**Kick-off: shelf-lifting mobile robot for warehouses**

Our warehouse customers want racks brought to their pickers. We need a low driverless robot that drives under a rack, lifts it, carries it and sets it down. Volume is 500 a year. It's a mid-priced industrial product.

**The rack**
- 1,000 mm square, 850 mm clear between the legs, underside 330 mm above the floor.
- Up to 600 kg, centre of mass up to 1 m high and 50 mm off centre.
- Carried at least 20 mm clear of the floor, and raised within 4 s.
- The robot must be able to turn beneath a rack that keeps its heading. A quarter turn between the two takes 3 s at most.

**Driving**
- Dry indoor concrete. It rolls over steps of up to 4 mm when laden.
- At least 1.4 m/s.
- Length up to 1,100 mm. Turns on the spot within a 1,250 mm circle.
- It finds its way by printed codes on the floor and under the middle of each rack.

**Energy**
- 48 V, 7.5 hours' work at an average of 220 W, recharged within 2 hours.
- The fleet's charger has three upright contacts 26 mm apart, centred 104 mm above the floor, and gives 30 A.

**Safety and service**
- It works in a fenced area that trained staff enter. It must detect people ahead to IEC 61496 type 3, and have a stop button at each end.
- At most 200 kg empty, so that a service crew can hoist it.

**Our shop**
We're a sheet-metal and machining shop. Large injection moulds won't pay back at this volume, and we can't heat-treat castings ourselves.

# The design

**What 600 kg at 1 m high asks for**

I allow 150 kg for the robot, so the laden total is 750 kg, or 7.4 kN on the floor. The lift raises the rack and its own moving parts, about 6.2 kN. The rack's height makes tipping as important as strength. The rack's underside at 330 mm leaves little height for wheels, lift and turntable, so the wheels have to stand beside the lift, not under it.

**Keeping weight on the driven tyres**

Two driven wheels on an axle under the middle let the robot turn on the spot. Four castors carry the rest. The question is how to load the tyres.

- Six wheels fixed to the frame: a hollow under the axle leaves the tyres hanging.
- Sprung drive wheels: braking the laden robot at 1.2 m/s² takes 900 N, so at a friction of 0.6 the tyres need 1.5 kN between them. Springs set to that would carry the whole empty robot, and its castors would lose the floor.
- Rockers: each drive wheel shares an arm with a rear castor, on a pivot 180 mm behind the axle. The load on the tyres then follows the load on the robot: about a third of the laden weight.

I choose the rockers. Laden, each tyre carries 7.4 kN / 3 / 2 = 1.2 kN. At a friction of 0.6 the pair can pull about 1.5 kN. On a twisted floor one front castor lifts first, and both tyres stay down.

The price is a rear tipping line only 180 mm behind the centre. With the load 50 mm aft and raised 28 mm, the front castors lift at 9.81 × 0.13 / 0.97 = 1.3 m/s² for the load alone, and the robot's own low mass raises that. Rated torque or the brakes give 2 × 45 N m / 0.1 m / 750 kg = 1.2 m/s². Peak torque could lift them, so laden the drivers ramp at 0.6 m/s² and reverse at 0.3 m/s at most. A cellular polyurethane buffer over each rear castor catches a lurch.

**The drive modules**

Ramping at 0.6 m/s² takes 450 N, and rolling about 150 N more: 30 N m a wheel. A 2.4 N m servo through a 20:1 planetary wheel gearbox gives 45 N m rated. At 3,000 rpm a 200 mm wheel runs at 1.57 m/s. The gearbox's own bearings take 8 kN radially, so the wheel needs no others. The hub is turned aluminium with a tyre of polyurethane rubber cast on.

The rocker arm is 10 mm S355 plate. Its castor stands 55 mm inboard and twists it, so the arm is 82 mm deep where the castor pad's weld begins.

**Three screws around a clear middle**

The cameras need the centre: one looks down at the floor code, one up at the rack's.

- A central screw would block both.
- Scissor arms 400 mm long and 30 mm out of level need 6.2 kN × 400 / 30, over 80 kN of push.
- Three screws with a motor each need two more servos and driver channels.

So three 25 × 10 ball screws stand on a 420 mm circle, joined by one roller chain and driven by one braked servo. With everything 50 mm off toward one screw, that screw carries at rest 6.2 / 3 × (1 + 2 × 50 / 210) = 3.1 kN, taken by a pair of angular-contact bearings.

The servo's 1.27 N m through 24.6:1 gives 1.27 × 24.6 × 2π / 0.010 = 19.6 kN before losses, so I rate the lift at 10 kN. It rises 20 mm/s over a 60 mm stroke. The chain carries about 450 N with the payload and breaks at 8.9 kN.

Three 25 mm posts in bronze bushes take the side loads. The turntable's 320 N m peak puts 320 / 0.21 / 3 = 510 N on each, 92 mm above its pedestal when raised: 30 MPa.

**Getting three nuts level**

The screws' threads aren't timed to their keyways. Meshing the chain leaves a nut up to half a tooth out: 10 / 16 / 2 = 0.31 mm. A steel spacer at each nut, ground between 2.1 and 2.9 mm, takes that up. It costs a gauging step on every robot, but the screws' threads needn't be timed.

**A turntable that rides on the lift**

A sealed slewing ring with a 220 mm bore keeps the camera's view open. It sits on a platform of 35 mm aluminium plate. A fourth servo drives its 110 teeth through a 40:1 gearbox and a 22-tooth pinion, 200:1 in all, for 200 N m and 90 degrees a second. A full rack has about 600 × (1² + 1²) / 12 = 100 kg m², so it reaches that speed in 0.8 s. Nothing electrical turns, so there's no slip ring.

The 660 mm disc is sand-cast A356 with a 7 mm skin and twelve ribs. It goes out for T6 treatment before machining, because racks bear on its rim.

**A frame that stays flat under the screws**

A 6 mm base plate, four 4 mm ribs and a 10 mm bed make two box beams between the side spars. If each took half the lift load at mid-span, the moment would be 3.1 kN × 516 / 4 = 400 N m, about 17 MPa even beside the bed's windows. Stiffness decides the sizes, since a tilted seat bends a screw. All six screw and post seats are faced and bored in one set-up after welding, because welding pulls the plate.

**Making 500 a year without big moulds**

- Frame, brackets and boxes are laser-cut and bent. Tabs and slots locate the welded pieces.
- Bearing blocks, pedestals, pins and posts are turned from bar.
- The shell is mainly 3 mm ABS, vacuum-formed as two end caps and two side panels, then trimmed. One full-length cover would need a larger tool and would have to come off whole for any repair.
- The deck is 4 mm aluminium sheet with a 668 mm hole, so it lifts off over the disc.

Servos, gearboxes, screws, slewing ring, castors, battery and drivers are bought.

**Power, eyes and moving leads**

The wheels at full speed and rated torque use 2 × 45 × 15.7 = 1.4 kW, about 30 A before losses. The 36 Ah battery gives 50 A. Two contactors in series feed the drivers, and the safety controller holds both. The scanner stands between the drivers and looks out 187 mm above the floor, 70 degrees to each side. Leads to the rockers and the platform hang in free loops from four holders, so nothing drags through the stroke.

**Order of assembly and repair**

Weld and machine the frame. Slide in the drive modules from the sides and pin them. Set the screw units, thread the chain and tension it, then fit the posts, contactors and cameras. Grind the spacers and lower the finished platform. The other electrics, disc, battery and covers follow. For service the deck comes off first, then the caps, and the battery slides out rearward on its tray. Castors come out from below. Four M10 threads in the fenders take eye bolts.

**Check against the brief**

- Between the legs: met, 732 mm over the power switch, in 850 mm.
- Length: met, 979 mm over both stop buttons; 1,100 mm is allowed.
- Turning circle: met, about 1,125 mm of the 1,250 mm. That also fits between the rack's opposite legs, 850 × √2 = 1,200 mm apart.
- Under the rack: met, 298 mm lowered, below the 330 mm underside. Raised to 358 mm, it carries the rack 28 mm clear, where 20 mm is asked.
- Lift time: 3 s against 4 s, met by calculation.
- 600 kg, 1 m high and 50 mm off centre: to be tested. By calculation the limited ramps keep the front castors down.
- Quarter turn: about 1.8 s; to be tested.
- Speed: met, 1.57 m/s at rated motor speed, over the 1.4 m/s.
- 4 mm step: to be tested, rolling. The robot can't be relied on to start from rest against one, since that takes more than rated torque. Whether backing off for a run-up will do is to be asked of the customers.
- Running time: 48 × 36 / 220 = 7.9 h for the 7.5 h, a thin margin that ageing cells will use up; to be tested. A larger battery has to be worked out before release.
- Charging: 36 / 30 = 1.2 h plus the taper; to be tested.
- Charger: pitch and height met, with three contacts at 26 mm pitch behind a window centred 104 mm up. The reach of its head is open.
- Codes: a camera looks each way; reading is to be tested.
- Mass: estimated at 150 kg. Detailed weights may bring it near 180 kg, still inside 200; to be weighed.
- People ahead: met with a type 3 scanner. Stop buttons: met, one at each end.
- Cost: not costed, so a mid price isn't shown; the bought parts have to be priced first.

Some weak spots stay open, and three can hurt people. Each is a need missed, to be met before release, and the model has no remedy for any of them. There's no bumper and no detection at the sides or rear, so the fence matters. Since staff walk inside it, the robot must also stop for anyone whom it or the rack it carries would strike in reversing or turning. Sensors that see past the rack's legs, and the distance in which each move stops, have still to be worked out. The gap under the raised disc closes as a shear edge. The lift must stop if anything lies in it. A skirt on the disc would have to hang 48 mm below the rim, where the battery leaves 6 mm. So a pressure-sensitive edge round the deck's hole has to be worked out, and how soon it stops the lift. The underside is open at the wheels and castors, so a way to keep grit off the chain is still needed. The rear stop button stands 21 mm proud, and the charger's head must reach past it to contacts 29 mm inside the end, 50 mm in all. If the customers' charger can't, the button must move. The lift's brake acts through the chain, so a broken chain would let the load down. The lift must hold its load even then. Ball screws run back under load, so each needs a brake of its own, good for at least 3.1 kN × 10 mm / 2π = 4.9 N m. That is at rest: what a tall rack adds when the robot brakes must be reckoned in. The screws' brakes are open while the lift moves, so a chain that breaks then must be sensed and the brakes closed at once, and stopping the load takes more torque than holding it. Where the brakes fit, how they're released and what closes them has to be worked out.

design.py (build123d, millimetres) builds the pieces and their assembly, and ends with product, the parts list, where each made piece names the folder of its shop programs. Its other words: bodies: what moves as one, the first standing still; joins: how the copies of a body hold; joints: a tree, each at 0 in the pose drawn; stops: copies that meet at the end of a range; couples: gears, screws, belts and cables; rolls: how it runs on the floor; cables: drawn only; order: each copy with the way it comes from, and how far; show: about six seconds of the product at work; along: threaded on before the wire is fixed; bends: pressed aside as the other moves; carries: the load of its use; yearly: how many are made in a year; spec: the ratings, loads, sizes and flows of such a product; drives: what moves each axis; tools: tool points with their payload. Part 1 of 4:

FILE: design.py
import math
from functools import cache

from build123d import *

# The lit front points to -x, the robot's left to -y. Heights are from the floor, with the lift down.

# Shell
LENGTH, WIDTH = 950, 730
SHELL_BOTTOM, SHELL_TOP, SHELL_WALL = 22, 286, 3
CORNER_R, EDGE_R, EDGE_TRIM = 85, 30, 5
SEAM_X, SEAM_GAP = 278, 1
CAP_DRAFT = 3  # the caps narrow toward their ends
VISOR_W, VISOR_BOTTOM, VISOR_GAP, VISOR_LAP = 470, 126, 0.5, 14
SCAN_SLOT, SCAN_Z = (272, 24), 187
LENS, LENS_Y, LENS_Z = (180, 12, 15), 112, 267
LENS_PLAY, LENS_LIP = 0.4, (160, 7)
FRONT_STOP_Y, FRONT_STOP_Z = 184, 209
DISH_MOUTH_D, DISH_FLOOR_D, DISH_DEPTH, DISH_RIM_D, DISH_SPOTFACE = 80, 56, 16, 90, (34, 0.5)
SONAR_Z, SONAR_HOLE_D = 97, 20
PANEL_WINDOW, PANEL_R, PANEL_Z, PANEL_LAP = (360, 62), 20, 210, 11
REAR_STOP_Y, BUTTON_HOLE_D = -145, 22.3
PUSH_BUTTON_YS = (100, 145)  # reset and brake release
FUNNEL_MOUTH, FUNNEL_FLOOR, FUNNEL_DEPTH, FUNNEL_Z, PORT_WINDOW = (180, 84), (108, 66), 25, 104, (84, 46)
SWITCH_BEZEL, SWITCH_CUT, SWITCH_X, SWITCH_Z = (50, 40), (45, 35), 336, 238
DECK_Z, DECK_T, DECK_INSET, DECK_HOLE_D = SHELL_TOP + 0.5, 4, 14, 668
DISC_D, DISC_TOP, OPENING_D, MAT_T, MAT_MARGIN = 660, 295, 210, 3, 2
GUARD_D, GUARD_Z, GUARD_WALL, GUARD_HOLE_D, GUARD_BOLT_R = 204, 265, 2.7, 84, 90
GUARD_LINE = [(GUARD_HOLE_D / 2 - 6, 4), (53, 4), (60, 13), (70, 13), (79, 0), (GUARD_D / 2 + 6, 0)]
WINDOW_D, WINDOW_T, GASKET_T = 98, 3, 1
EDGE_BREAK, THREAD_BREAK, DISC_EDGE_BREAK, DISC_EDGE_R = 0.4, 0.25, 1, 2  # on cut edges, open mouths of threads, the disc's parting line and its cast lips

# Shell fixings
BRACKET_W, BRACKET_LEG, BRACKET_T, BRACKET_HOLE = 30, 36, 2, 28
BRACKET_HOLE_D, BRACKET_WASHER = 7, (15, 5.3, 1.2)  # a cover can be set 1 each way
END_BRACKET_Y, LOW_BRACKET_X, HIGH_BRACKET_X = 255, 246, 80
LONG_POST_XY, SHORT_POST_XY, POST_AF, POST_STUD = (426, 295), (190, 328), 14, 8

# Welded frame
PLATE_T, RIB_T, BASE_T, BASE_Z, BASE, BASE_R = 5, 4, 6, 24, (904, 684), 66
FLOOR = BASE_Z + BASE_T
CAMERA_HOLE_D, CASTOR_HOLE_D, WHEEL_NOTCH_W = 84, 134, 190
BRIDGE_X, BRIDGE_W, BRIDGE_L, BRIDGE_TOP, REAR_TOP = 340, 144, 676, 105, 135
SPAR_Y, FENDER_TOP, ARCH_W, ARCH_TOP = 258, 220, 114, 168
SPAR_X, FENDER_Y, FENDER_UNDER = BRIDGE_X - BRIDGE_W / 2, BASE[1] / 2, FENDER_TOP - PLATE_T
TAB_L, TAB_H, TAB_PLAY, TAB_SLOT_W, BRIDGE_TAB_Y, SPAR_TAB_X, RIB_TAB_Y = 40, 4, 0.2, 6, 120, 150, 228
CASTOR_Y, CASTOR_PLATE, CASTOR_PLATE_T, CASTOR_BOLTS, CASTOR_WHEEL_D, CASTOR_TRAIL = 224, (84, 92), 8, (64, 72), 75, 22
CASTOR_TOP = BRIDGE_TOP - PLATE_T
WELD_NUT_HOLE_D, STANDOFF_STUD = 12.5, 8
HOIST_XY = (222, 296)  # four M10 threads in the fenders take DIN 580 eye bolts

# Lift bed
# Four ribs, the base plate and the bed make two box beams from spar to spar. The bed's six ends are faced and bored in one set-up after welding.
# Under 600 kg no seat tilts by more than 0.35 mrad. A land stays as cut at the end of each tongue, for the weld to the bridge.
BED_TOP, BED_T, BED_L, BEAM_W, BED_NECK_W, BED_TONGUE_WS = 97, 10, 456, 88, 124, (110, 70)
BED_SKIM, BED_LAND, BED_ENDS, BED_CLAMP_XYS = 1, 13, (164, 136), [(x, y) for x in (-74, 74) for y in (-90, 90)]
SEAT_Z = BED_TOP - BED_SKIM
BED_WINDOW_X, BED_WINDOW_W, BED_WINDOWS = 114, 52, [(-1, -102, -45), (-1, 45, 102), (1, -134, 4), (1, 45, 134)]
RIB_H, RIB_ARCHES, RIB_ARCH_H = BED_TOP - BED_T - FLOOR, [(38, 130), (166, 204)], 23

# Drive wheels and rockers
# Each rocker carries a drive wheel ahead of its pivot and a rear castor behind it, so the tyres take a third of the laden weight: 350 N each when empty and 1250 N with 600 kg on.
# The frame stands on the front castors and the two pivots. With 600 kg at 1 m high, the front castors lift at 2.2 m/s2, or at 1.7 and 1.2 with the load 50 and 100 aft;
# rated torque, or the brakes, give 1.2. Laden, the drivers ramp at 0.6 m/s2 and reverse at 0.3 m/s at most, and give more than rated torque only to hold speed over a step.
# A wheel drops 5 freely; past that, the castor's pad squeezes a cellular buffer, which damps a lurch. A 5 mm step is taken rolling, from 0.2 m/s.
WHEEL_D, WHEEL_W, TRACK = 200, 45, 620
AXLE_Z = WHEEL_D / 2
HUB_D, HUB_INSIDE_D, HUB_WEB, HUB_PILOT_D, HUB_BOLT_R = 180, 166, 10.5, 44, 34
ARM_Y, ARM_T, ARM_R, ARM_BORE_D, ARM_BOLT_R, ARM_EYE_R, ARM_TAIL_H = 284, 10, 78, 106, 62, 26, 38
PIVOT_X, PIVOT_Z, PIVOT_D, PIVOT_HOLE_D, PIVOT_HEAD, PIVOT_HEAD_BOLTS, SWING = 180, 60, 20, 20.25, (44, 5), 32, 3
BOSS_D, BOSS_SPIGOT_D, BOSS_BORE_D, BOSS_Y, BOSS_L = 40, 36, 24, 265.5, 69
PIVOT_FOOT_W, PIVOT_FOOT_Y, PIVOT_BOLTS, PIVOT_BOLT_Y = 70, 300, 52, 311
# The castor stands inboard of the arm and twists it, so the arm is deepest at its heel, where the pad's seam begins.
# It stands above the pad for a 6 mm fillet weld on both faces and round the nose, 4 mm beside the castor's plate.
ARM_SADDLE_X, ARM_HEEL_X, ARM_KNEE_X, ARM_CREST, ARM_LAND = 146, 290, 310, 12, 8
PAD_W, PAD_REACH, PAD_TAB = 92, 48, 40
PAD_NOSE, PAD_NOSE_WS = 16, (12, 44)  # ahead of the pad; wide at its tip and its root
BUFFER, CASTOR_BUFFER = (15, 28, 6), (50, 18, 8)  # across, high, stud
WHEEL_RATIO, WHEEL_GEAR_IN, WHEEL_GEAR_OUT = 20, 44, 38

# Servos: flange, pilot, bolt circle, shaft, shaft length, body length
BIG_SERVO, SMALL_SERVO, SERVO_FLANGE_T = (80, 70, 90, 19, 35, 160), (60, 50, 70, 14, 30, 132), 8
ANGLE_GEAR_AXIS, ANGLE_GEAR_IN, ANGLE_SHAFT_D, ANGLE_SHOULDER, ANGLE_SHAFT_END = 80, 50, 16, 7, 37
KEY_W, KEY_L = 5, 25

# Lift
STROKE, LIFT_R, SCREW_ANGLES, POST_ANGLES = 60, 210, (180, 60, -60), (0, 120, -120)
SCREW_D, SCREW_LEAD, SCREW_END_D, SCREW_TOP = 25, 10, 17, 267
BEARING = (20, 47, 14)  # 7204
BLOCK_D, BLOCK_H, BLOCK_PILOT_D, BLOCK_FOOT, BLOCK_BOLT_R, BLOCK_BORE_D, BLOCK_CAP_T = 82, 10, 56, 24, 36, 40, 8
BEARING_PROUD, COLLAR = 0.6, (28, 20, 2)  # the outer rings stand proud of their seat at any width within ISO 492, so the cap always clamps them
BEARING_TOP = SEAT_Z + BLOCK_H + BEARING_PROUD
NUT_D, NUT_L, NUT_FLANGE, NUT_BOLT_R, NUT_SPIGOT = 40, 70, (62, 12), 25.5, 5  # DIN 69051
CHAIN_PITCH, CHAIN_DEPTH, CHAIN_W, CHAIN_INSIDE, TOOTH_W = 9.525, 8.2, 12, 5.7, 5.3  # ISO 606, 06B-1
CHAIN_Z, SCREW_TEETH, DRIVE_TEETH, IDLER_TEETH = 41, 16, 13, 15
LIFT_DRIVE_XY, LIFT_RATIO, IDLER_SPREAD, IDLER_H = (210, -68), 20, 78, 24
DRIVE_STAND, DRIVE_PLATE, DRIVE_PLATE_BOLTS, TENSION, JACK_L = 35, (104, 88), [(x, y) for x in (-40, 40) for y in (0, -44)], 8, 20
DRIVE_PLATE_TOP = FLOOR + DRIVE_STAND + PLATE_T
# The platform is a deep triangle with a nut in each corner: under 600 kg no nut's seat tilts by more than 0.45 mrad.
PLATFORM_Z, PLATFORM_T, PLATFORM_HOLE_D, LOBE_R, POST_LOBE_R = 200, 35, 164, 38, 32
NUT_SPACER, NUT_SPACER_SHEET = (66, 2.5), 3  # across, and the middle of the thicknesses that it is ground to
PLATFORM_TOP = PLATFORM_Z + PLATFORM_T
POST_D, POST_SEAT, BUSH_D, BUSH_L, BUSH_SPIGOT, BUSH_FLANGE, BUSH_BOLT_R = 25, 36, 35, 60, 3, (60, 8), 24
POST_GROUND_D, POST_SEAT_D, NUT_SEAT_D = POST_D - 0.07, POST_D - 0.03, NUT_D + 1  # each nut finds its screw's axis before it is tightened
PEDESTAL_D, PEDESTAL_FLANGE, PEDESTAL_BOLT_R, PEDESTAL_PILOT = 40, (68, 10), 27, (36, 8)
PEDESTAL_H, POST_TOP, STOP_CAP = PLATFORM_Z - BUSH_L - SEAT_Z, PLATFORM_Z + BUSH_SPIGOT + STROKE, (33, 5)
POST_FOOT = SEAT_Z + PEDESTAL_H - POST_SEAT
FLAG_X, LIMIT_Y, FLAG_L, FLAG_W, LIMIT_X, LIMIT_LAP = 148, 62, 80, 28, 168, 7
LIMIT_ZS = (PLATFORM_Z - FLAG_L + LIMIT_LAP, PLATFORM_Z - FLAG_L + STROKE - LIMIT_LAP)  # the flag covers one sensor wholly at the bottom, and clears the other wholly at the top
HOUSING_R, HOUSING_T, HOUSING_H, HOUSING_ARC, HOUSING_BOLT_Z, HOUSING_BOLT_ANGLES = LIFT_R + LOBE_R, 1.5, 74, 179, 10, (-60, 0, 60)
APRON_Z, APRON_T, APRON_RS, APRON_GAP, APRON_NOTCH_D = 270, 2, (HOUSING_R + 6, 350), 3, 18  # the notches lie under the deck, over the side panels' screws
APRON_POST_XY, APRON_STAND_XY = (BRIDGE_X, 16), (130, 316)  # outside the disc's rim, where a key reaches their screws

# Turntable
MODULE, RING_TEETH, PINION_TEETH, BACKLASH, PINION_ANGLE, TURN_RATIO = 3, 110, 22, 0.15, 158.5, 40
PINION_R = MODULE * (RING_TEETH + PINION_TEETH) / 2
RING_BORE_D, RING_RACE_D, RING_H, RING_STEP, RING_INNER_BOLT_R, RING_OUTER_BOLT_R, RING_BOLTS = 220, 270, 30, 5, 122, 147, 12
PINION_HUB, PINION_W, PINION_RECESS = (32, 8), 27, (26, 4.5)
GEAR_POCKET, GEAR_POCKET_DEPTH = 64, PLATFORM_T - 10
DISC_SKIN, DISC_RIM, DISC_COLLAR, DISC_HUB_RS, DISC_SPIGOT, DISC_DRAFT, DISC_RIBS, DISC_CBORE = 7, 17, 27, (129, 161), 3, 2, 12, (15, 13)
DISC_HUB = DISC_TOP - (PLATFORM_TOP + RING_STEP + RING_H)
ZERO_R, ZERO_ANGLE, ZERO_BOSS, ZERO_RELIEF = 185, 210, (18, 21), (18, 15)
DOWEL_SEAT_D, DOWEL_ANGLE, MAT_HOLE_D = 7.97, 105, 16

# Electrics
SHEET_T, BOX_T = 2, 1.5
CAMERA_DECK, CAMERA_SPAN, CAMERA_FOOT, CAMERA_BRACKET_W, CAMERA_H, CAMERA_EARS, LAMP_BOLT = 150, 130, 26, 64, 33, 56, 14
LAMP_BOARD_D, LAMP_HOLE_D, BOARD_T = 70, 26, 1.6
BATTERY, BATTERY_X, BATTERY_PLUG_Z, STRAP_X, STRAP_W, STRAP_BOLT_Y, STRAP_Y = (160, 320, 135), 344, 96, 360, 32, 170, 180
STRAP_PAD, STRAP_GAP = (30, 280, 5), 3.5
STRAP_H = BATTERY[2] + STRAP_GAP
DRIVER, DRIVER_Y, DRIVER_BOLTS = (130, 150, 38), 103, (90, 136)
BAY_Y, MOUNT, MOUNT_PITCH = 253, (15, 20), (104, 122)
BOX, BOX_W, BOX_WINDOW, BOX_WINDOW_Z = (140, 138, 40), 100, (88, 22), 20
BAYS = [(-BRIDGE_X, -BAY_Y, BRIDGE_TOP), (BRIDGE_X, BAY_Y, REAR_TOP), (-BRIDGE_X, BAY_Y, BRIDGE_TOP)]  # control box, power box, computer
BOARD, BOARD_BOLTS, BOARD_STAND = (128, 94), (76, 84), 8
CONTACTOR_X, CONTACTOR_YS, CONTACTOR_BOLTS = 228, (110, 160, 210), 54
BRAKE_RESISTOR, BRAKE_RESISTOR_XY, PRECHARGE_RESISTOR, PRECHARGE_XY, RESISTOR_EAR = (40, 110, 20), (-182, -165), (22, 50, 16), (172, 160), 12
RAIL_L, RAIL_Y, RAIL_BOLTS, SAFETY_X, CONVERTER_X = 126, -245, 104, 320, 376
FASCIA_X, FASCIA_T, FASCIA_W, FASCIA_ZS, FASCIA_GATE, FASCIA_BOLT_YS, FASCIA_BOLT_Z = 446, 3, 450, (55, 114, 282), (120, 222), (95, 200), 70
LIGHT_BOARD, LIGHT_BOARD_Z, LIGHT_BOLTS, LIGHT_BOLT_DROP, LIGHT_STAND = (184, 36), 257, 160, 9, 6
SPEAKER_Y, SPEAKER_Z, SPEAKER_BOLTS, SPEAKER_EAR_T = -110, 172, 64, 3
SCANNER, SCANNER_BASE_H, SCAN_PLANE, SCANNER_X = (80, 80, 95), 48, 67, 427  # it stands between the servo drivers, and sees 70 degrees to each side
SCANNER_SHELF, SCANNER_NOSE, SCANNER_BRACKET_W, SCANNER_BRACKET_T, SHELF_BOLT_Z = SCAN_Z - SCAN_PLANE, 466, 84, 3, 62
SCANNER_BOLTS, SCANNER_BOLT_X = (22, 60), -12
PORT, PORT_TOP, PORT_BOLT_Y, PORT_BOLT_Z, PORT_GROOVE, PORT_CBORE, PORT_NUT_SEAT = (140, 70, 33), 132, 56, 108, 2, (11, 13), 14
CONTACT_W, CONTACT_T, CONTACT_L, CONTACT_PITCH, CONTACT_BOLT, CONTACT_FOOT_Z, STRIP_BOLT_ZS = 16, 3, 76, 26, 10, 54, (71, 123)
CLINCH_NUT, SPRING_WASHER = (8.7, 2, 6.4, 0.9), (11, 5.3, 1.2)  # M5: body and shank, each across and high; DIN 6796, pressed flat
BRIDGE_WALL_X = BRIDGE_X + BRIDGE_W / 2
DUCT, DUCT_Y = (360, 30, 40), 285
HOLDER_STUD, HOLDER_POST, HOLDER_T, HOLDER_REACH, HOLDER_PITCH, HOLDER_XYS = 45, 110, 3, 16, 20, [(-88, -120), (-88, 120), (-238, 124), (-216, -108)]
HOLDER_ZS = 2 * [BED_TOP + HOLDER_STUD] + 2 * [FLOOR + HOLDER_POST]
WHEEL_LEAD_D, MOTOR_LEAD_D = 8, 7
# Seats for a wheel motor's lead, an encoder's or sensor's and, behind the first, the turn motor's
HOLDER_SLOTS = [((-HOLDER_PITCH / 2, HOLDER_REACH), WHEEL_LEAD_D), ((HOLDER_PITCH / 2, HOLDER_REACH), 5), ((-HOLDER_PITCH / 2, HOLDER_REACH / 2), MOTOR_LEAD_D)]
# Plugs of the boxed boards: the edge (-1 front, 1 rear) and the place along it
CONTROL_PLUGS = {"computer": (-1, 36), "can": (-1, 24), "right light": (-1, 12), "ultrasonic": (-1, 0), "speaker": (-1, -12), "left light": (-1, -24),
                 "zero": (1, 39), "upper limit": (1, 29.5), "lower limit": (1, 20), "upper lamp": (1, 11), "lower lamp": (1, 2), "charge": (1, -14), "pilot": (1, -25), "supply": (1, -37)}
PEGGED_PLUGS, PEG_D, PEG_SETBACK = ("supply", "charge"), 3, 4.6  # Micro-Fit 3.0 headers snap into the board
POWER_PLUGS, LAMP_PLUG_R = {"wake": (-1, 19), "converter": (1, 22)}, 30
# M5 screw terminals of the power board, for ring lugs, and those that carry its two bolt-down fuses
POWER_STUDS = {"battery plus": (1, -19), "battery minus": (1, 0), "bus plus": (-1, -19), "bus minus": (-1, 0), "charge plus": (-1, -38), "charge minus": (-1, 37)}
STUD_X, STUD_H, STUD_HOLE_D, FUSE_PITCH = 55, 6, 5.3, 30
FUSE_YS = [POWER_STUDS[name][1] for name in ("bus plus", "charge plus")]

UP, DOWN = (Align.CENTER, Align.CENTER, Align.MIN), (Align.CENTER, Align.CENTER, Align.MAX)
CLEAR = {3: 3.4, 4: 4.5, 5: 5.5, 6: 6.6, 8: 9, 10: 11}
PITCH = {3: 0.5, 4: 0.7, 5: 0.8, 6: 1, 8: 1.25, 10: 1.5}
TAP_DRILL = {3: 2.5, 4: 3.3, 5: 4.2, 6: 5, 8: 6.8, 10: 8.5}
SIDES = (-1, 1)
UNDERSIDE = Plane(origin=(0, 0, 0), x_dir=(1, 0, 0), z_dir=(0, 0, -1))


def polar(r, angle, about=(0, 0)):
    return (about[0] + r * math.cos(math.radians(angle)), about[1] + r * math.sin(math.radians(angle)))


def circle_of(r, count, start=0, about=(0, 0)):
    return [polar(r, start + 360 * k / count, about) for k in range(count)]


def corners(dx, dy, about=(0, 0)):
    return [(about[0] + i * dx / 2, about[1] + j * dy / 2) for i in SIDES for j in SIDES]


def turned_by(points, angle, about=(0, 0)):
    return [polar(math.hypot(x, y), math.degrees(math.atan2(y, x)) + angle, about) for x, y in points]


def from_below(points):
    return [(x, -y) for x, y in points]


def cap_half_width(x):
    return WIDTH / 2 - (x - SEAM_X) * math.tan(math.radians(CAP_DRAFT))


def pitch_radius(teeth):
    return CHAIN_PITCH / 2 / math.sin(math.pi / teeth)


def tip_radius(teeth):
    return pitch_radius(teeth) + 1.7


# Hole patterns
SCREW_XYS = [polar(LIFT_R, a) for a in SCREW_ANGLES]
POST_XYS = [polar(LIFT_R, a) for a in POST_ANGLES]
PINION_XY, ZERO_XY = polar(PINION_R, PINION_ANGLE), polar(ZERO_R, ZERO_ANGLE)
CASTOR_XYS = corners(2 * BRIDGE_X, 2 * CASTOR_Y)
BEAM_X = LIFT_R / 2
RIB_XS = [e * BEAM_X + s * BEAM_W / 2 for e in SIDES for s in SIDES]
IDLER_XYS = [(BED_WINDOW_X, LIFT_DRIVE_XY[1] + s * IDLER_SPREAD / 2) for s in SIDES]
JACK_Z, HOIST_XYS = DRIVE_PLATE_TOP - PLATE_T / 2, corners(*(2 * v for v in HOIST_XY))
BLOCK_BOLTS = circle_of(BLOCK_BOLT_R, 4, 45)
BLOCK_HOLES = [p for xy in SCREW_XYS for p in turned_by(BLOCK_BOLTS, 0, xy)]
NUT_BOLTS = circle_of(NUT_BOLT_R, 4, 45)
NUT_HOLES = [p for a, xy in zip(SCREW_ANGLES, SCREW_XYS) for p in turned_by(NUT_BOLTS, a, xy)]
PEDESTAL_BOLTS, BUSH_BOLTS = circle_of(PEDESTAL_BOLT_R, 4, 45), circle_of(BUSH_BOLT_R, 3, 60)
PEDESTAL_HOLES = [p for xy in POST_XYS for p in turned_by(PEDESTAL_BOLTS, 0, xy)]
BUSH_HOLES = [p for a, xy in zip(POST_ANGLES, POST_XYS) for p in turned_by(BUSH_BOLTS, a, xy)]
SMALL_FLANGE, BIG_FLANGE = circle_of(SMALL_SERVO[2] / 2, 4, 45), circle_of(BIG_SERVO[2] / 2, 4, 45)
TURN_GEAR_HOLES, DRIVE_STAND_XYS = turned_by(SMALL_FLANGE, 0, PINION_XY), turned_by(DRIVE_PLATE_BOLTS, 0, LIFT_DRIVE_XY)
ARM_HOLES, HUB_HOLES = circle_of(ARM_BOLT_R, 6), circle_of(HUB_BOLT_R, 6)
RING_INNER_HOLES, RING_OUTER_HOLES = circle_of(RING_INNER_BOLT_R, RING_BOLTS), circle_of(RING_OUTER_BOLT_R, RING_BOLTS)
RING_DOWELS, GUARD_HOLES = circle_of(RING_INNER_BOLT_R, 2, DOWEL_ANGLE), circle_of(GUARD_BOLT_R, 3, 60)
HOUSING_SEATS = [Rot(0, 0, a) * Pos(HOUSING_R, 0, HOUSING_BOLT_Z) * Plane.YZ.location for a in SCREW_ANGLES + POST_ANGLES]
FLAG_HOLES = [(FLAG_X - 16, LIMIT_Y + s * 7) for s in SIDES]
LIMIT_HOLES = [(LIMIT_X + 16, LIMIT_Y + s * 12) for s in SIDES]
CAMERA_FOOT_HOLES = corners(CAMERA_SPAN + CAMERA_FOOT + 2, 36)
CAMERA_HOLES, LAMP_HOLES = [(s * CAMERA_EARS / 2, 0) for s in SIDES], [(s * LAMP_BOLT, s * LAMP_BOLT) for s in SIDES]
CONTACTOR_HOLES = [(CONTACTOR_X + s * CONTACTOR_BOLTS / 2, y) for y in CONTACTOR_YS for s in SIDES]
RESISTOR_HOLES = [(x, y + s * (size[1] + RESISTOR_EAR) / 2) for size, (x, y) in ((BRAKE_RESISTOR, BRAKE_RESISTOR_XY), (PRECHARGE_RESISTOR, PRECHARGE_XY)) for s in SIDES]
PIN_HOLES, PAD_HOLES = [(s * PIVOT_HEAD_BOLTS / 2, 0) for s in SIDES], corners(*CASTOR_BOLTS)
PIVOT_FOOT_HOLES = [(PIVOT_X + i * PIVOT_BOLTS / 2, s * PIVOT_BOLT_Y) for s in SIDES for i in SIDES]
BUFFER_Y = ARM_Y - BUFFER[0] / 2  # flush with the arm's outer face, clear of the wheel
LONG_POST_XYS, SHORT_POST_XYS = corners(*(2 * v for v in LONG_POST_XY)), corners(*(2 * v for v in SHORT_POST_XY))
APRON_POST_XYS, APRON_STAND_XYS = corners(*(2 * v for v in APRON_POST_XY))[:2], corners(*(2 * v for v in APRON_STAND_XY))
MOUNT_XYS = [p for bay in BAYS for p in corners(*MOUNT_PITCH, bay)]
DRIVER_HOLES = [p for s in SIDES for p in corners(*DRIVER_BOLTS, (-BRIDGE_X, s * DRIVER_Y))]
RAIL_HOLES = [(BRIDGE_X + s * RAIL_BOLTS / 2, RAIL_Y) for s in SIDES]
STRAP_HOLES = [(STRAP_X, s * STRAP_BOLT_Y) for s in SIDES]
FASCIA_HOLES = [(s * y, FASCIA_BOLT_Z) for s in SIDES for y in FASCIA_BOLT_YS]
SHELF_HOLES, PORT_HOLES = [(s * SCANNER_BOLTS[1] / 2, SHELF_BOLT_Z) for s in SIDES], [(s * PORT_BOLT_Y, PORT_BOLT_Z) for s in SIDES]
LIGHT_HOLES = [(s * LENS_Y + i * LIGHT_BOLTS / 2, LIGHT_BOARD_Z - LIGHT_BOLT_DROP) for s in SIDES for i in SIDES]
SPEAKER_HOLES = [(SPEAKER_Y + s * SPEAKER_BOLTS / 2, SPEAKER_Z) for s in SIDES]
SCANNER_HOLES = corners(*SCANNER_BOLTS, (SCANNER_BOLT_X, 0))
CONTACT_YS = [k * CONTACT_PITCH for k in (-1, 0, 1)]
STRIP_HOLES, CONTACT_FACE = [(y, z) for y in CONTACT_YS for z in STRIP_BOLT_ZS], PORT[2] - PORT_GROOVE + CONTACT_T

# Shell brackets: the place on the wall, and the way that the wall looks
INNER_X, INNER_Y, LOW_BRACKET_Z = LENGTH / 2 - SHELL_WALL, WIDTH / 2 - SHELL_WALL, FLOOR + MOUNT[1]
CAP_INNER_Y = cap_half_width(BRIDGE_X) - SHELL_WALL / math.cos(math.radians(CAP_DRAFT))
BRACKET_SEATS = [seat for half, top in ((0, BRIDGE_TOP), (180, REAR_TOP)) for seat in (
    *[Rot(0, 0, half) * Pos(-INNER_X, s * END_BRACKET_Y, LOW_BRACKET_Z) * Rot(0, 0, 180) for s in SIDES],
    *[Rot(0, 0, half) * Pos(-BRIDGE_X, s * CAP_INNER_Y, top) * Rot(0, 0, s * (90 + CAP_DRAFT)) for s in SIDES],
    *[Rot(0, 0, half) * Pos(s * x, -INNER_Y, z) * Rot(0, 0, -90) for x, z in ((LOW_BRACKET_X, LOW_BRACKET_Z), (HIGH_BRACKET_X, FENDER_TOP)) for s in SIDES])]
BRACKET_BOLTS = [(seat * Pos(-BRACKET_HOLE, 0, 0)).position for seat in BRACKET_SEATS]
LOW_BRACKET_XYS, BRIDGE_BRACKET_XYS, FENDER_BRACKET_XYS = ([(p.X, p.Y) for p in BRACKET_BOLTS if round(p.Z) in zs] for zs in ((LOW_BRACKET_Z,), (BRIDGE_TOP, REAR_TOP), (FENDER_TOP,)))

BASE_TAPS = {4: RESISTOR_HOLES, 5: LOW_BRACKET_XYS + CONTACTOR_HOLES + LIMIT_HOLES + HOLDER_XYS[2:], 6: DRIVE_STAND_XYS + PIVOT_FOOT_HOLES + LONG_POST_XYS, 8: IDLER_XYS}
BED_TAPS = {5: BLOCK_HOLES + CAMERA_FOOT_HOLES + HOLDER_XYS[:2], 6: PEDESTAL_HOLES}
BED_SEATS = {BLOCK_PILOT_D: SCREW_XYS, PEDESTAL_PILOT[0]: POST_XYS}
FENDER_TAPS = {4: [p for p in APRON_STAND_XYS if p[1] > 0], 5: [p for p in FENDER_BRACKET_XYS if p[1] > 0], 6: [(0, BUFFER_Y)] + [p for p in SHORT_POST_XYS if p[1] > 0]}
PLATFORM_TAPS = [(4, 11, 1, GUARD_HOLES), (8, 22, 1, RING_INNER_HOLES), (4, 11, -1, FLAG_HOLES), (5, 15, -1, BUSH_HOLES)]  # thread, its depth, from above (1) or below, places


def bridge_taps(end):
    """Tapped holes of the front (-1) or rear (1) bridge about its own middle: those in its top, and those in its outer wall."""
    top = {5: MOUNT_XYS + BRIDGE_BRACKET_XYS + DRIVER_HOLES + RAIL_HOLES, 6: STRAP_HOLES + APRON_POST_XYS, CASTOR_BUFFER[2]: CASTOR_XYS[2:]}
    wall = {5: FASCIA_HOLES + SHELF_HOLES} if end < 0 else {6: PORT_HOLES}
    return ({d: [(x - end * BRIDGE_X, y) for x, y in points if x * end > 0] for d, points in top.items()},
            {d: [(y, z - FLOOR) for y, z in points] for d, points in wall.items()})


# Features that many pieces share
def drill(points, d, top, depth, plane=Plane.XY):
    """Holes in the open part, from the height top over the plane down by depth."""
    if points:
        with Locations(*[plane.location * Pos(x, y, top) for x, y in points]):
            Cylinder(d / 2, depth, align=DOWN, mode=Mode.SUBTRACT)


def countersink(points, d, top, depth, plane=Plane.XY):
    """Holes for ISO 10642 screws of size d."""
    head = 2.24 * d
    drill(points, CLEAR[d], top, depth, plane)
    with Locations(*[plane.location * Pos(x, y, top) for x, y in points]):
        Cone(0, head / 2, head / 2, align=DOWN, mode=Mode.SUBTRACT)


def lead_in(points, d, top, size=0.5, plane=Plane.XY):
    with Locations(*[plane.location * Pos(x, y, top) for x, y in points]):
        Cone(d / 2 - size, d / 2 + size, 2 * size, align=DOWN, mode=Mode.SUBTRACT)


def plate_rims(plate, side):
    """The outline, openings and slots of a plate's top (1) or underside (-1); not its screw holes."""
    face = plate.faces().sort_by(Axis.Z)[-1 if side > 0 else 0]
    return [wire for wire in face.wires() if wire.length > math.pi * max(CLEAR.values())]


def with_broken_edges(blank):
    with BuildPart() as part:
        add(blank)
        chamfer([edge for s in SIDES for wire in plate_rims(part.part, s) for edge in wire.edges()], EDGE_BREAK)
    return part.part


def block(size, at=(0, 0, 0), mode=Mode.ADD):
    with Locations(at):
        Box(*size, align=UP, mode=mode)


def barrel(d, z0, z1, at=(0, 0), mode=Mode.ADD, plane=Plane.XY):
    with Locations(plane.location * Pos(*at, z0)):
        Cylinder(d / 2, z1 - z0, align=UP, mode=mode)


def windows(plane, points, size, r):
    with BuildSketch(plane) as sketch:
        with Locations(*points):
            RectangleRounded(*size, r)
    return sketch.sketch


def half_section(points):
    """The outline (radius, z) of a round piece."""
    with BuildSketch(Plane.XZ) as sketch:
        Polygon(*points, align=None)
    return sketch.sketch


def hexagon(across_flats, z=0):
    with BuildSketch(Plane.XY.offset(z)) as sketch:
        RegularPolygon(across_flats / 2, 6, major_radius=False)
    return sketch.sketch


def folded(plane, line, t, r=None):
    """Section of a bent sheet. The line runs along one face with the metal on its left; r is the inside radius."""
    r = r or t
    near = [Vector(p) for p in line]
    ways = [(b - a).normalized() for a, b in zip(near, near[1:])]
    lefts = [Vector(-w.Y, w.X) for w in ways]
    far = [p + (a + b) * (t / (1 + a.dot(b))) for p, a, b in zip(near, [lefts[0], *lefts], [*lefts, lefts[-1]])]
    with BuildSketch(plane) as sketch:
        Polygon(*near, *far[::-1], align=None)
        for k in range(1, len(near) - 1):
            outside, inside = (near[k], far[k]) if ways[k - 1].cross(ways[k]).Z > 0 else (far[k], near[k])
            fillet(sketch.vertices().sort_by_distance(outside)[0], r + t)
            fillet(sketch.vertices().sort_by_distance(inside)[0], r)
    return sketch.sketch


def spur_gear(teeth, z, first=0):
    """Involute outline, 20 degrees, with a tooth at the angle first."""
    pitch = MODULE * teeth / 2
    base, root, tip = pitch * math.cos(math.radians(20)), pitch - 1.25 * MODULE, pitch + MODULE
    involute = lambda r: math.tan(a := math.acos(min(base / r, 1))) - a
    half = lambda r: math.degrees((math.pi * MODULE / 2 - BACKLASH) / (2 * pitch) + involute(pitch) - involute(r))
    start = max(base, root)
    radii = [start, (start + tip) / 2 - 0.2 * MODULE, tip]
    step = 360 / teeth
    with BuildLine() as tooth:
        for s in SIDES:
            ThreePointArc(*[polar(r, s * half(r)) for r in radii])
            if start > root:
                Line(polar(root, s * half(start)), polar(start, s * half(start)))
        ThreePointArc(polar(tip, -half(tip)), polar(tip, 0), polar(tip, half(tip)))
        ThreePointArc(polar(root, half(start)), polar(root, step / 2), polar(root, step - half(start)))
    outline = Wire([edge.moved(Pos(0, 0, z) * Rot(0, 0, first + k * step)) for k in range(teeth) for edge in tooth.edges()])
    return Face(outline)


def keyway(d, z0, z1):
    """DIN 6885 keyway in a hub's bore, toward +x."""
    block((d / 2 + 2.3, KEY_W, z1 - z0), ((d / 2 + 2.3) / 2, 0, z0), Mode.SUBTRACT)


def key_seat(d, z):
    with BuildSketch(Plane.YZ.offset(d / 2 - 3)) as sketch:
        with Locations((0, z)):
            SlotOverall(KEY_L, KEY_W, rotation=90)
    return sketch.sketch


# Shell
def cap_body(inset=0):
    """An end of the body, solid, with its origin on the floor under the turntable's axis."""
    back, shift = SEAM_X - 40, inset / math.cos(math.radians(CAP_DRAFT))
    with BuildPart() as part:
        with BuildSketch(Plane.XY.offset(SHELL_BOTTOM - EDGE_TRIM + inset)) as plan:
            Polygon(*[(x, s * (cap_half_width(x) - shift)) for x, s in ((back, -1), (LENGTH / 2 - inset, -1), (LENGTH / 2 - inset, 1), (back, 1))], align=None)
            fillet(plan.vertices().group_by(Axis.X)[-1], CORNER_R - inset)
        extrude(amount=SHELL_TOP - SHELL_BOTTOM + 2 * (EDGE_TRIM - inset))
        rims = part.edges().group_by(Axis.Z)
        fillet([e for e in rims[0] + rims[-1] if e.center().X > back + 1], EDGE_R - inset)
    return part.part


def funnel(grow=0):
    """The recess that leads the charger's head to the contacts, its faces moved outward by grow."""
    slopes = [(m - f) / 2 / FUNNEL_DEPTH for m, f in zip(FUNNEL_MOUTH, FUNNEL_FLOOR)]
    floor = LENGTH / 2 - FUNNEL_DEPTH
    with BuildPart() as part:
        for x in (floor - grow, LENGTH / 2 + 10):
            with BuildSketch(Plane.YZ.offset(x)):
                with Locations((0, FUNNEL_Z)):
                    Rectangle(*[f + 2 * (k * (x - floor) + grow * math.hypot(1, k)) for f, k in zip(FUNNEL_FLOOR, slopes)])
        loft(ruled=True)
        fillet([e for e in part.edges() if e.center().X < LENGTH / 2 + 9], 6 + grow)
    return part.part


def rear_body(inset=0):
    with BuildPart() as part:
        add(cap_body(inset))
        add(funnel(inset), mode=Mode.SUBTRACT)
        fillet(part.faces().filter_by(Plane.YZ).sort_by(Axis.X)[-1].inner_wires()[0].edges(), 7 - inset)
    return part.part


def trim_shell(x0, x1, width):
    block((x1 - x0, width, SHELL_TOP - SHELL_BOTTOM), ((x0 + x1) / 2, 0, SHELL_BOTTOM), Mode.INTERSECT)


def wall_section(outer, inset=0):
    """Upright section of the body behind a wall that stands at outer."""
    with BuildSketch(Plane.XZ) as sketch:
        with Locations((outer - inset, (SHELL_BOTTOM + SHELL_TOP) / 2)):
            Rectangle(2 * EDGE_R, SHELL_TOP - SHELL_BOTTOM + 2 * (EDGE_TRIM - inset), align=(Align.MAX, Align.CENTER))
        fillet(sketch.vertices().group_by(Axis.X)[-1], EDGE_R - inset)
    return sketch.sketch


END_FACE = Plane.YZ.offset(LENGTH / 2)
VISOR_NOTCH = windows(END_FACE, [(0, SHELL_TOP)], (VISOR_W, 2 * (SHELL_TOP - VISOR_BOTTOM)), 8)
VISOR_OUTLINE = windows(END_FACE, [(0, SHELL_TOP)], (VISOR_W - 2 * VISOR_GAP, 2 * (SHELL_TOP - VISOR_BOTTOM - VISOR_GAP)), 8 - VISOR_GAP)
SCAN_OPENING = windows(END_FACE, [(0, SCAN_Z)], SCAN_SLOT, 8)
LENS_R = LENS[1] / 2 - 1
LENS_OPENINGS = windows(END_FACE, [(s * LENS_Y, LENS_Z) for s in SIDES], (LENS[0] + LENS_PLAY, LENS[1] + LENS_PLAY), LENS_R + LENS_PLAY / 2)
PANEL_OPENING = windows(END_FACE, [(0, PANEL_Z)], PANEL_WINDOW, PANEL_R)
PORT_OPENING = windows(END_FACE, [(0, FUNNEL_Z)], PORT_WINDOW, 5)
SWITCH_OPENING = windows(Plane.XZ.offset(WIDTH / 2), [(SWITCH_X, SWITCH_Z)], SWITCH_CUT, 3.5)


def make_front_cap():
    with BuildPart() as part:
        add(cap_body())
        add(cap_body(SHELL_WALL), mode=Mode.SUBTRACT)
        trim_shell(SEAM_X + SEAM_GAP / 2, LENGTH / 2, WIDTH)
        extrude(VISOR_NOTCH, -EDGE_R, mode=Mode.SUBTRACT)
        drill([(0, SONAR_Z)], SONAR_HOLE_D, 0, SHELL_WALL, END_FACE)
    return part.part


def make_rear_cap():
    with BuildPart() as part:
        add(rear_body())
        add(rear_body(SHELL_WALL), mode=Mode.SUBTRACT)
        trim_shell(SEAM_X + SEAM_GAP / 2, LENGTH / 2, WIDTH)
        extrude(PANEL_OPENING, -SHELL_WALL, mode=Mode.SUBTRACT)
        extrude(PORT_OPENING, -FUNNEL_DEPTH - SHELL_WALL, mode=Mode.SUBTRACT)
        extrude(SWITCH_OPENING, -EDGE_R, mode=Mode.SUBTRACT)
    return part.part


def make_side_panel():
    with BuildPart() as part:
        extrude(wall_section(0), SEAM_X - SEAM_GAP / 2, both=True)
        extrude(wall_section(0, SHELL_WALL), SEAM_X, both=True, mode=Mode.SUBTRACT)
        trim_shell(-EDGE_R, 0, LENGTH)
    return part.part


DISH_AT = END_FACE.location * Pos(-FRONT_STOP_Y, FRONT_STOP_Z)


def stop_dish():
    """The stop button's head stands 7.5 proud of the visor, so a palm latches it, with 20 all round for the fingers that twist it free."""
    line = [(DISH_RIM_D / 2, 0), (DISH_MOUTH_D / 2, 0), (DISH_FLOOR_D / 2, -DISH_DEPTH), (0, -DISH_DEPTH)]
    with BuildPart() as part:
        revolve(folded(Plane.XZ, line, SHELL_WALL), Axis.Z)
    return part.part


def make_visor():
    with BuildPart() as part:
        extrude(wall_section(LENGTH / 2), VISOR_W / 2, both=True)
        extrude(wall_section(LENGTH / 2, SHELL_WALL), VISOR_W / 2, both=True, mode=Mode.SUBTRACT)
        trim_shell(LENGTH / 2 - EDGE_R, LENGTH / 2, VISOR_W)
        extrude(VISOR_OUTLINE, -EDGE_R, mode=Mode.INTERSECT)
        extrude(SCAN_OPENING, -SHELL_WALL, mode=Mode.SUBTRACT)
        extrude(LENS_OPENINGS, -EDGE_R, mode=Mode.SUBTRACT)
        drill([(0, 0)], DISH_RIM_D, 0, SHELL_WALL, Plane(DISH_AT))
        add(DISH_AT * stop_dish())
        drill([(0, 0)], DISH_SPOTFACE[0], -DISH_DEPTH, DISH_SPOTFACE[1], Plane(DISH_AT))
        drill([(0, 0)], BUTTON_HOLE_D, -DISH_DEPTH, SHELL_WALL, Plane(DISH_AT))
    return part.part


def make_visor_frame():
    """A strap behind the joint of visor and cap"""
    height = SHELL_TOP + EDGE_TRIM - EDGE_R - VISOR_BOTTOM
    with BuildPart() as part:
        with BuildSketch():
            RectangleRounded(VISOR_W + 2 * VISOR_LAP, 2 * (height + VISOR_LAP), 12)
            RectangleRounded(VISOR_W - 2 * VISOR_LAP, 2 * (height - VISOR_LAP), 6, mode=Mode.SUBTRACT)
            split(bisect_by=Plane.XZ)
            with Locations((FRONT_STOP_Y, FRONT_STOP_Z - VISOR_BOTTOM - height)):
                Circle(DISH_RIM_D / 2, mode=Mode.SUBTRACT)
        extrude(amount=SHELL_WALL)
    return part.part


LENS_FACE = windows(Plane.XY, [(0, 0)], LENS[:2], LENS_R)


def lens_outline():
    with BuildSketch() as sketch:
        add(LENS_FACE)
        with Locations((0, -LENS[1] / 2)):
            RectangleRounded(LENS_LIP[0], 2 * LENS_LIP[1], 3)
        with Locations((0, LENS[1] / 2)):
            Rectangle(LENS[0], LENS_LIP[1], align=(Align.CENTER, Align.MIN), mode=Mode.SUBTRACT)
        offset(amount=3.5)
        offset(amount=-3.5)
    return sketch.sketch


def make_lens():
    """A light guide, lit from behind. It goes into its window from inside, and its lip is bonded to the visor's back."""
    with BuildPart() as part:
        extrude(lens_outline(), LENS[2] - SHELL_WALL, dir=(0, 0, 1))
        extrude(LENS_FACE, LENS[2])
    return part.part


def make_rear_panel():
    with BuildPart() as part:
        with BuildSketch():
            RectangleRounded(*[v + 2 * PANEL_LAP for v in PANEL_WINDOW], PANEL_R)
        extrude(amount=SHELL_WALL)
        drill([(y, 0) for y in (REAR_STOP_Y, *PUSH_BUTTON_YS)], BUTTON_HOLE_D, SHELL_WALL, SHELL_WALL)
    return part.part


def make_shell_bracket():
    with BuildPart() as part:
        extrude(folded(Plane.XZ, [(-BRACKET_LEG, 0), (0, 0), (0, BRACKET_LEG)], BRACKET_T), BRACKET_W / 2, both=True)
        drill([(-BRACKET_HOLE, 0)], BRACKET_HOLE_D, BRACKET_T, BRACKET_T)
    return part.part


def deck_blank():
    end, shift = LENGTH / 2 - DECK_INSET, DECK_INSET
    side = [(x, cap_half_width(abs(x)) - shift) for x in (end, SEAM_X, -SEAM_X, -end)]
    with BuildPart() as part:
        with BuildSketch() as plan:
            Polygon(*side, *[(-x, -y) for x, y in side], align=None)
            fillet([v for v in plan.vertices() if abs(v.X) > SEAM_X + 1], CORNER_R - DECK_INSET)
            Circle(DECK_HOLE_D / 2, mode=Mode.SUBTRACT)
        extrude(amount=DECK_T)
        countersink(LONG_POST_XYS + SHORT_POST_XYS, 4, DECK_T, DECK_T)
    return part.part


def make_deck():
    return with_broken_edges(deck_blank())


def deck_post(length):
    with BuildPart() as part:
        extrude(hexagon(POST_AF), length)
        revolve(half_section([(0, -POST_STUD), (2.3, -POST_STUD), (3, 0.7 - POST_STUD), (3, -1.5), (2.3, -1.5), (2.3, 0), (0, 0)]), Axis.Z)
        drill([(0, 0)], 4, length, 12)
        drill([(0, 0)], 3.3, length, 16)
    return part.part


def make_long_post():
    return deck_post(DECK_Z - FLOOR)


def make_short_post():
    return deck_post(DECK_Z - FENDER_TOP)


# Frame
def base_blank():
    """Its ends narrow as the caps do. Each tab of the bridges, spars and ribs lies against one side of its slot."""
    end_x = BASE[0] / 2
    end_y = FENDER_Y - WIDTH / 2 + cap_half_width(end_x)
    wall_xs = [e * BRIDGE_X + s * (BRIDGE_W + TAB_PLAY - TAB_SLOT_W) / 2 for e in SIDES for s in SIDES]
    with BuildPart() as part:
        with BuildSketch() as plan:
            side = [(-end_x, end_y), (-SEAM_X, FENDER_Y), (SEAM_X, FENDER_Y), (end_x, end_y)]
            Polygon(*[(x, -y) for x, y in side], *side[::-1], align=None)
            fillet([v for v in plan.vertices() if abs(v.X) > SEAM_X + 1], BASE_R)
            with Locations(*[(0, s * FENDER_Y) for s in SIDES]):
                RectangleRounded(WHEEL_NOTCH_W, 2 * (FENDER_Y - SPAR_Y - PLATE_T + 3), 24, mode=Mode.SUBTRACT)
            with Locations(*[(e * BRIDGE_X, 0) for e in SIDES]):
                RectangleRounded(104, 270, 20, mode=Mode.SUBTRACT)
            with Locations(*[(x, s * BRIDGE_TAB_Y) for x in wall_xs for s in SIDES]):
                Rectangle(TAB_SLOT_W, TAB_L + TAB_PLAY, mode=Mode.SUBTRACT)
            with Locations(*corners(2 * SPAR_TAB_X, 2 * SPAR_Y - TAB_PLAY + TAB_SLOT_W)):
                Rectangle(TAB_L + TAB_PLAY, TAB_SLOT_W, mode=Mode.SUBTRACT)
            with Locations(*[(x + math.copysign(TAB_SLOT_W - RIB_T - TAB_PLAY, x) / 2, s * RIB_TAB_Y) for x in RIB_XS for s in SIDES]):
                Rectangle(TAB_SLOT_W, TAB_L + TAB_PLAY, mode=Mode.SUBTRACT)
        extrude(amount=BASE_T)
        drill([(0, 0)], CAMERA_HOLE_D, BASE_T, BASE_T)
        drill(CASTOR_XYS, CASTOR_HOLE_D, BASE_T, BASE_T)
        for d, points in BASE_TAPS.items():
            drill(points, d, BASE_T, BASE_T)
    return part.part


def make_base_plate():
    with BuildPart() as part:
        add(with_broken_edges(base_blank()))
        for d, points in BASE_TAPS.items():
            lead_in(from_below(points), d, 0, THREAD_BREAK, UNDERSIDE)
    return part.part


def bridge(end, top, t):
    half, height = BRIDGE_W / 2, top - FLOOR
    top_taps, wall_taps = bridge_taps(end)
    with BuildPart() as part:
        extrude(folded(Plane.XZ, [(half, 0), (half, height), (-half, height), (-half, 0)], t), BRIDGE_L / 2, both=True)
        for x, y in corners(BRIDGE_W - t, 2 * BRIDGE_TAB_Y):
            block((t, TAB_L, TAB_H), (x, y, -TAB_H))
        for d, points in top_taps.items():
            drill(points, d, height, t)
        for d, points in wall_taps.items():
            drill(points, d, half if end > 0 else t - half, t, Plane.YZ)
    return part.part

def make_front_bridge():
    with BuildPart() as part:
        add(bridge(-1, BRIDGE_TOP, PLATE_T))
        drill([p for s in SIDES for p in corners(*CASTOR_BOLTS, (0, s * CASTOR_Y))], WELD_NUT_HOLE_D, BRIDGE_TOP - FLOOR, PLATE_T)
    return part.part


def make_rear_bridge():
    """The rear castors rise and fall under it; its front wall ends at the spars, to let the rockers in. The charging leads pass its windows."""
    half, height, wall_end = BRIDGE_W / 2, REAR_TOP - FLOOR, SPAR_Y + PLATE_T
    with BuildPart() as part:
        add(bridge(1, REAR_TOP, RIB_T))
        for s in SIDES:
            block((5 * RIB_T, BRIDGE_L / 2 - wall_end, height), (-half, s * (BRIDGE_L / 2 + wall_end) / 2, 0), Mode.SUBTRACT)
        extrude(windows(Plane.XY.offset(height), [(0, s * 80) for s in SIDES], (90, 130), 16), -RIB_T, mode=Mode.SUBTRACT)
        extrude(windows(Plane.YZ, [(s * 150, 46) for s in SIDES], (120, 62), 16), half, both=True, mode=Mode.SUBTRACT)
        extrude(windows(Plane.YZ, [(0, 0)], (2 * CONTACT_PITCH + 24, 2 * (PORT_TOP - PORT[1] - FLOOR)), 4), half, mode=Mode.SUBTRACT)
    return part.part


def make_rib():
    """The chain runs through its arches, and the bed lies between its shoulders. The inner ribs are turned round, so that the driver reaches the jack screw through them."""
    with BuildPart() as part:
        with BuildSketch():
            Rectangle(2 * SPAR_Y, RIB_H + TAB_H, align=(Align.CENTER, Align.MIN))
            with Locations((0, RIB_H)):
                Rectangle(BED_L + TAB_PLAY, TAB_H, align=(Align.CENTER, Align.MIN), mode=Mode.SUBTRACT)
            with Locations(*[(s * RIB_TAB_Y, 0) for s in SIDES]):
                Rectangle(TAB_L, 2 * TAB_H)
            for start, end in RIB_ARCHES:
                with Locations(*[(s * (start + end) / 2, 0) for s in SIDES]):
                    RectangleRounded(end - start, 2 * RIB_ARCH_H, 6, mode=Mode.SUBTRACT)
        extrude(amount=RIB_T)
        drill([(LIFT_DRIVE_XY[1], JACK_Z - FLOOR)], 6, RIB_T, RIB_T)
        drill([(-LIFT_DRIVE_XY[1], JACK_Z - FLOOR)], 14, RIB_T, RIB_T)
    return part.part


def bed_blank():
    """Two bars over the ribs, a neck round the camera, and a tongue to each bridge."""
    with BuildPart() as part:
        with BuildSketch() as plan:
            with Locations(*[(s * BEAM_X, 0) for s in SIDES]):
                Rectangle(BEAM_W, BED_L)
            Rectangle(2 * BEAM_X, BED_NECK_W)
            for align, width in zip((Align.MAX, Align.MIN), BED_TONGUE_WS):
                Rectangle(SPAR_X, width, align=(align, Align.CENTER))
            fillet([v for v in plan.vertices() if abs(v.X) < SPAR_X - 1 and abs(v.Y) < BED_L / 2 - 1], 8)
            for end, y0, y1 in BED_WINDOWS:
                with Locations((end * BED_WINDOW_X, (y0 + y1) / 2)):
                    RectangleRounded(BED_WINDOW_W, y1 - y0, 12, mode=Mode.SUBTRACT)
            Circle(CAMERA_HOLE_D / 2, mode=Mode.SUBTRACT)
        extrude(amount=BED_T)
        drill(BED_CLAMP_XYS, 8, BED_T, BED_T)
        for d, points in BED_SEATS.items():
            drill(points, d, BED_T, BED_T)
    return part.part


def make_lift_bed():
    with BuildPart() as part:
        add(bed_blank())
        with BuildSketch(Plane.XY.offset(BED_T)):
            Rectangle(2 * (SPAR_X - BED_LAND), BED_L)
            Rectangle(*[2 * v for v in BED_ENDS], mode=Mode.SUBTRACT)
        extrude(amount=-BED_SKIM, mode=Mode.SUBTRACT)
        for d, points in BED_SEATS.items():
            lead_in(points, d, BED_T - BED_SKIM)
        for d, points in BED_TAPS.items():
            drill(points, d, BED_T, BED_T)
    return part.part


def make_right_spar():
    """Web and fender in one; its origin is on the base plate, under the turntable's axis."""
    height, web = FENDER_TOP - FLOOR, Plane.XZ.offset(-SPAR_Y)
    with BuildPart() as part:
        extrude(folded(Plane.YZ, [(FENDER_Y, height), (SPAR_Y, height), (SPAR_Y, 0)], PLATE_T), SPAR_X, both=True)
        for s in SIDES:
            block((TAB_L, PLATE_T, TAB_H), (s * SPAR_TAB_X, SPAR_Y + PLATE_T / 2, -TAB_H))
        extrude(windows(web, [(0, 0)], (ARCH_W, 2 * (ARCH_TOP - FLOOR)), 24), -PLATE_T, mode=Mode.SUBTRACT)
        extrude(windows(web, [(s * 164, 114) for s in SIDES], (156, 88), 20), -PLATE_T, mode=Mode.SUBTRACT)
        drill([(PIVOT_X, PIVOT_Z - FLOOR)], PIVOT_HOLE_D, 0, PLATE_T, web)
        extrude(windows(Plane.XY.offset(height), [(s * SPAR_X, FENDER_Y) for s in SIDES], (72, 48), 10), -PLATE_T, mode=Mode.SUBTRACT)
        drill([p for p in HOIST_XYS if p[1] > 0], WELD_NUT_HOLE_D, height, PLATE_T)
        drill([p for p in PIVOT_FOOT_HOLES if p[1] > 0], 16, height, PLATE_T)
        for d, points in FENDER_TAPS.items():
            drill(points, d, height, PLATE_T)
    return part.part


def make_left_spar():
    with BuildPart() as part:
        add(make_right_spar())
        mirror(about=Plane.XZ, mode=Mode.REPLACE)
    return part.part


def make_castor_plate():
    with BuildPart() as part:
        extrude(windows(Plane.XY, [(0, 0)], CASTOR_PLATE, 8), -CASTOR_PLATE_T)
        barrel(24, -18, -CASTOR_PLATE_T)
        drill(corners(*CASTOR_BOLTS), CLEAR[10], 0, CASTOR_PLATE_T)
    return part.part


def make_castor_fork():
    axle = (CASTOR_TRAIL, CASTOR_WHEEL_D / 2 - CASTOR_TOP)
    with BuildPart() as part:
        barrel(70, -22, -CASTOR_PLATE_T)
        with BuildSketch(Plane.XZ):
            Polygon((-28, -22), (axle[0] - 12, axle[1] - 8), (axle[0] + 12, axle[1] - 8), (32, -22), align=None)
            with Locations(axle):
                Circle(15)
                Circle(7.5, mode=Mode.SUBTRACT)
        extrude(amount=6, both=True)
        drill([(0, 0)], 24.1, -CASTOR_PLATE_T, 10)
    return part.part


def make_castor_wheel():
    r = CASTOR_WHEEL_D / 2
    half = [(7.45, 6.2), (r - 2, 6.2), (r, 8), (r, 25), (r - 2, 27), (0, 27)]
    with BuildPart() as part:
        revolve(half_section(half + [(x, -z) for x, z in half[::-1]]), Axis.Z)
    return part.part


# Drive modules; z points outward along the axle
def make_rocker_arm():
    """Its origin is on the axle, and y points up; the same plate serves both sides."""
    eye, top, tail = (PIVOT_X, PIVOT_Z - AXLE_Z), CASTOR_TOP + ARM_T - AXLE_Z, BRIDGE_X + PAD_W / 2
    belly = eye[1] - ARM_EYE_R
    with BuildPart() as part:
        with BuildSketch() as plan:
            Polygon((0, belly + 10), (PIVOT_X, belly), (ARM_HEEL_X, belly + 6), (ARM_KNEE_X, top - ARM_TAIL_H), (tail, top - ARM_T - ARM_LAND), (tail, top + ARM_LAND),
                    (ARM_HEEL_X, top + ARM_CREST), (ARM_SADDLE_X, top + ARM_CREST), (0, ARM_R - 4), align=None)
            fillet([v for v in plan.vertices() if 0 < v.X < tail], 30)
            fillet(plan.vertices().group_by(Axis.X)[-1], 5)
            Circle(ARM_R)
            with Locations((BRIDGE_X, top - ARM_T / 2)):
                Rectangle(PAD_TAB + TAB_PLAY, ARM_T + TAB_PLAY, mode=Mode.SUBTRACT)
        extrude(amount=ARM_T)
        drill([(0, 0)], ARM_BORE_D, ARM_T, ARM_T)
        lead_in([(0, 0)], ARM_BORE_D, ARM_T)
        lead_in([(0, 0)], ARM_BORE_D, 0, plane=Plane(origin=(0, 0, 0), z_dir=(0, 0, -1)))
        drill(ARM_HOLES, CLEAR[8], ARM_T, ARM_T)
        drill([eye], BOSS_SPIGOT_D + TAB_PLAY, ARM_T, ARM_T)
    return part.part


BOSS_OUTSIDE = [(BOSS_SPIGOT_D / 2 - 1, 0), (BOSS_SPIGOT_D / 2, 1), (BOSS_SPIGOT_D / 2, ARM_Y - BOSS_Y), (BOSS_D / 2 - 0.5, ARM_Y - BOSS_Y), (BOSS_D / 2 - 0.5, BOSS_L - 1), (BOSS_D / 2 - 1.5, BOSS_L)]


def make_rocker_boss():
    r = BOSS_BORE_D / 2
    with BuildPart() as part:
        revolve(half_section(BOSS_OUTSIDE + [(r + 0.5, BOSS_L), (r, BOSS_L - 0.5), (r, 0.5), (r + 0.5, 0)]), Axis.Z)
    return part.part


def make_castor_pad():
    """Its origin is on the castor's axis; the tab at +y lies in the arm's slot, and the nose at -x starts the seam ahead of the castor's plate. The left one lies turned over."""
    arm, front = ARM_Y - ARM_T - CASTOR_Y, -PAD_W / 2
    with BuildPart() as part:
        with BuildSketch() as plan:
            with Locations((0, arm)):
                Rectangle(PAD_W, arm + PAD_REACH, align=(Align.CENTER, Align.MAX))
                Rectangle(PAD_TAB, ARM_T - 2, align=(Align.CENTER, Align.MIN))
            fillet(plan.vertices().group_by(Axis.Y)[0], 10)
            Polygon((front, arm), (front - PAD_NOSE, arm), (front - PAD_NOSE, arm - PAD_NOSE_WS[0]), (front, arm - PAD_NOSE_WS[1]), align=None)
        extrude(amount=ARM_T)
        drill(PAD_HOLES, 10, ARM_T, ARM_T)
    return part.part


def make_pivot_bush():
    with BuildPart() as part:
        revolve(half_section([(PIVOT_D / 2, -18), (BOSS_BORE_D / 2 - 0.5, -18), (BOSS_BORE_D / 2 + 0.02, -17), (BOSS_BORE_D / 2 + 0.02, 0), (14, 0), (14, 2), (PIVOT_D / 2, 2)]), Axis.Z)
    return part.part


PIN_SHANK = FENDER_Y - SPAR_Y
PIN_OUTSIDE = [(PIVOT_D / 2 - 0.52, 0), (PIVOT_D / 2 - 0.02, 0.5), (PIVOT_D / 2 - 0.02, PIN_SHANK),
               (PIVOT_HEAD[0] / 2, PIN_SHANK), (PIVOT_HEAD[0] / 2, PIN_SHANK + PIVOT_HEAD[1] - 1), (PIVOT_HEAD[0] / 2 - 1, PIN_SHANK + PIVOT_HEAD[1])]
PIN_CENTRE = (4.6, 4)


def make_pivot_pin():
    """It lies in the spar's web and in the bracket, to which its head is screwed."""
    with BuildPart() as part:
        revolve(half_section([(0, PIN_CENTRE[1]), (PIN_CENTRE[0] / 2, 0), *PIN_OUTSIDE, (0, PIN_OUTSIDE[-1][1])]), Axis.Z)
        drill(PIN_HOLES, CLEAR[5], PIN_OUTSIDE[-1][1], PIVOT_HEAD[1])
    return part.part


PIVOT_FACE = Plane(origin=(0, 0, PIVOT_Z - FLOOR), x_dir=(1, 0, 0), z_dir=(0, 1, 0))
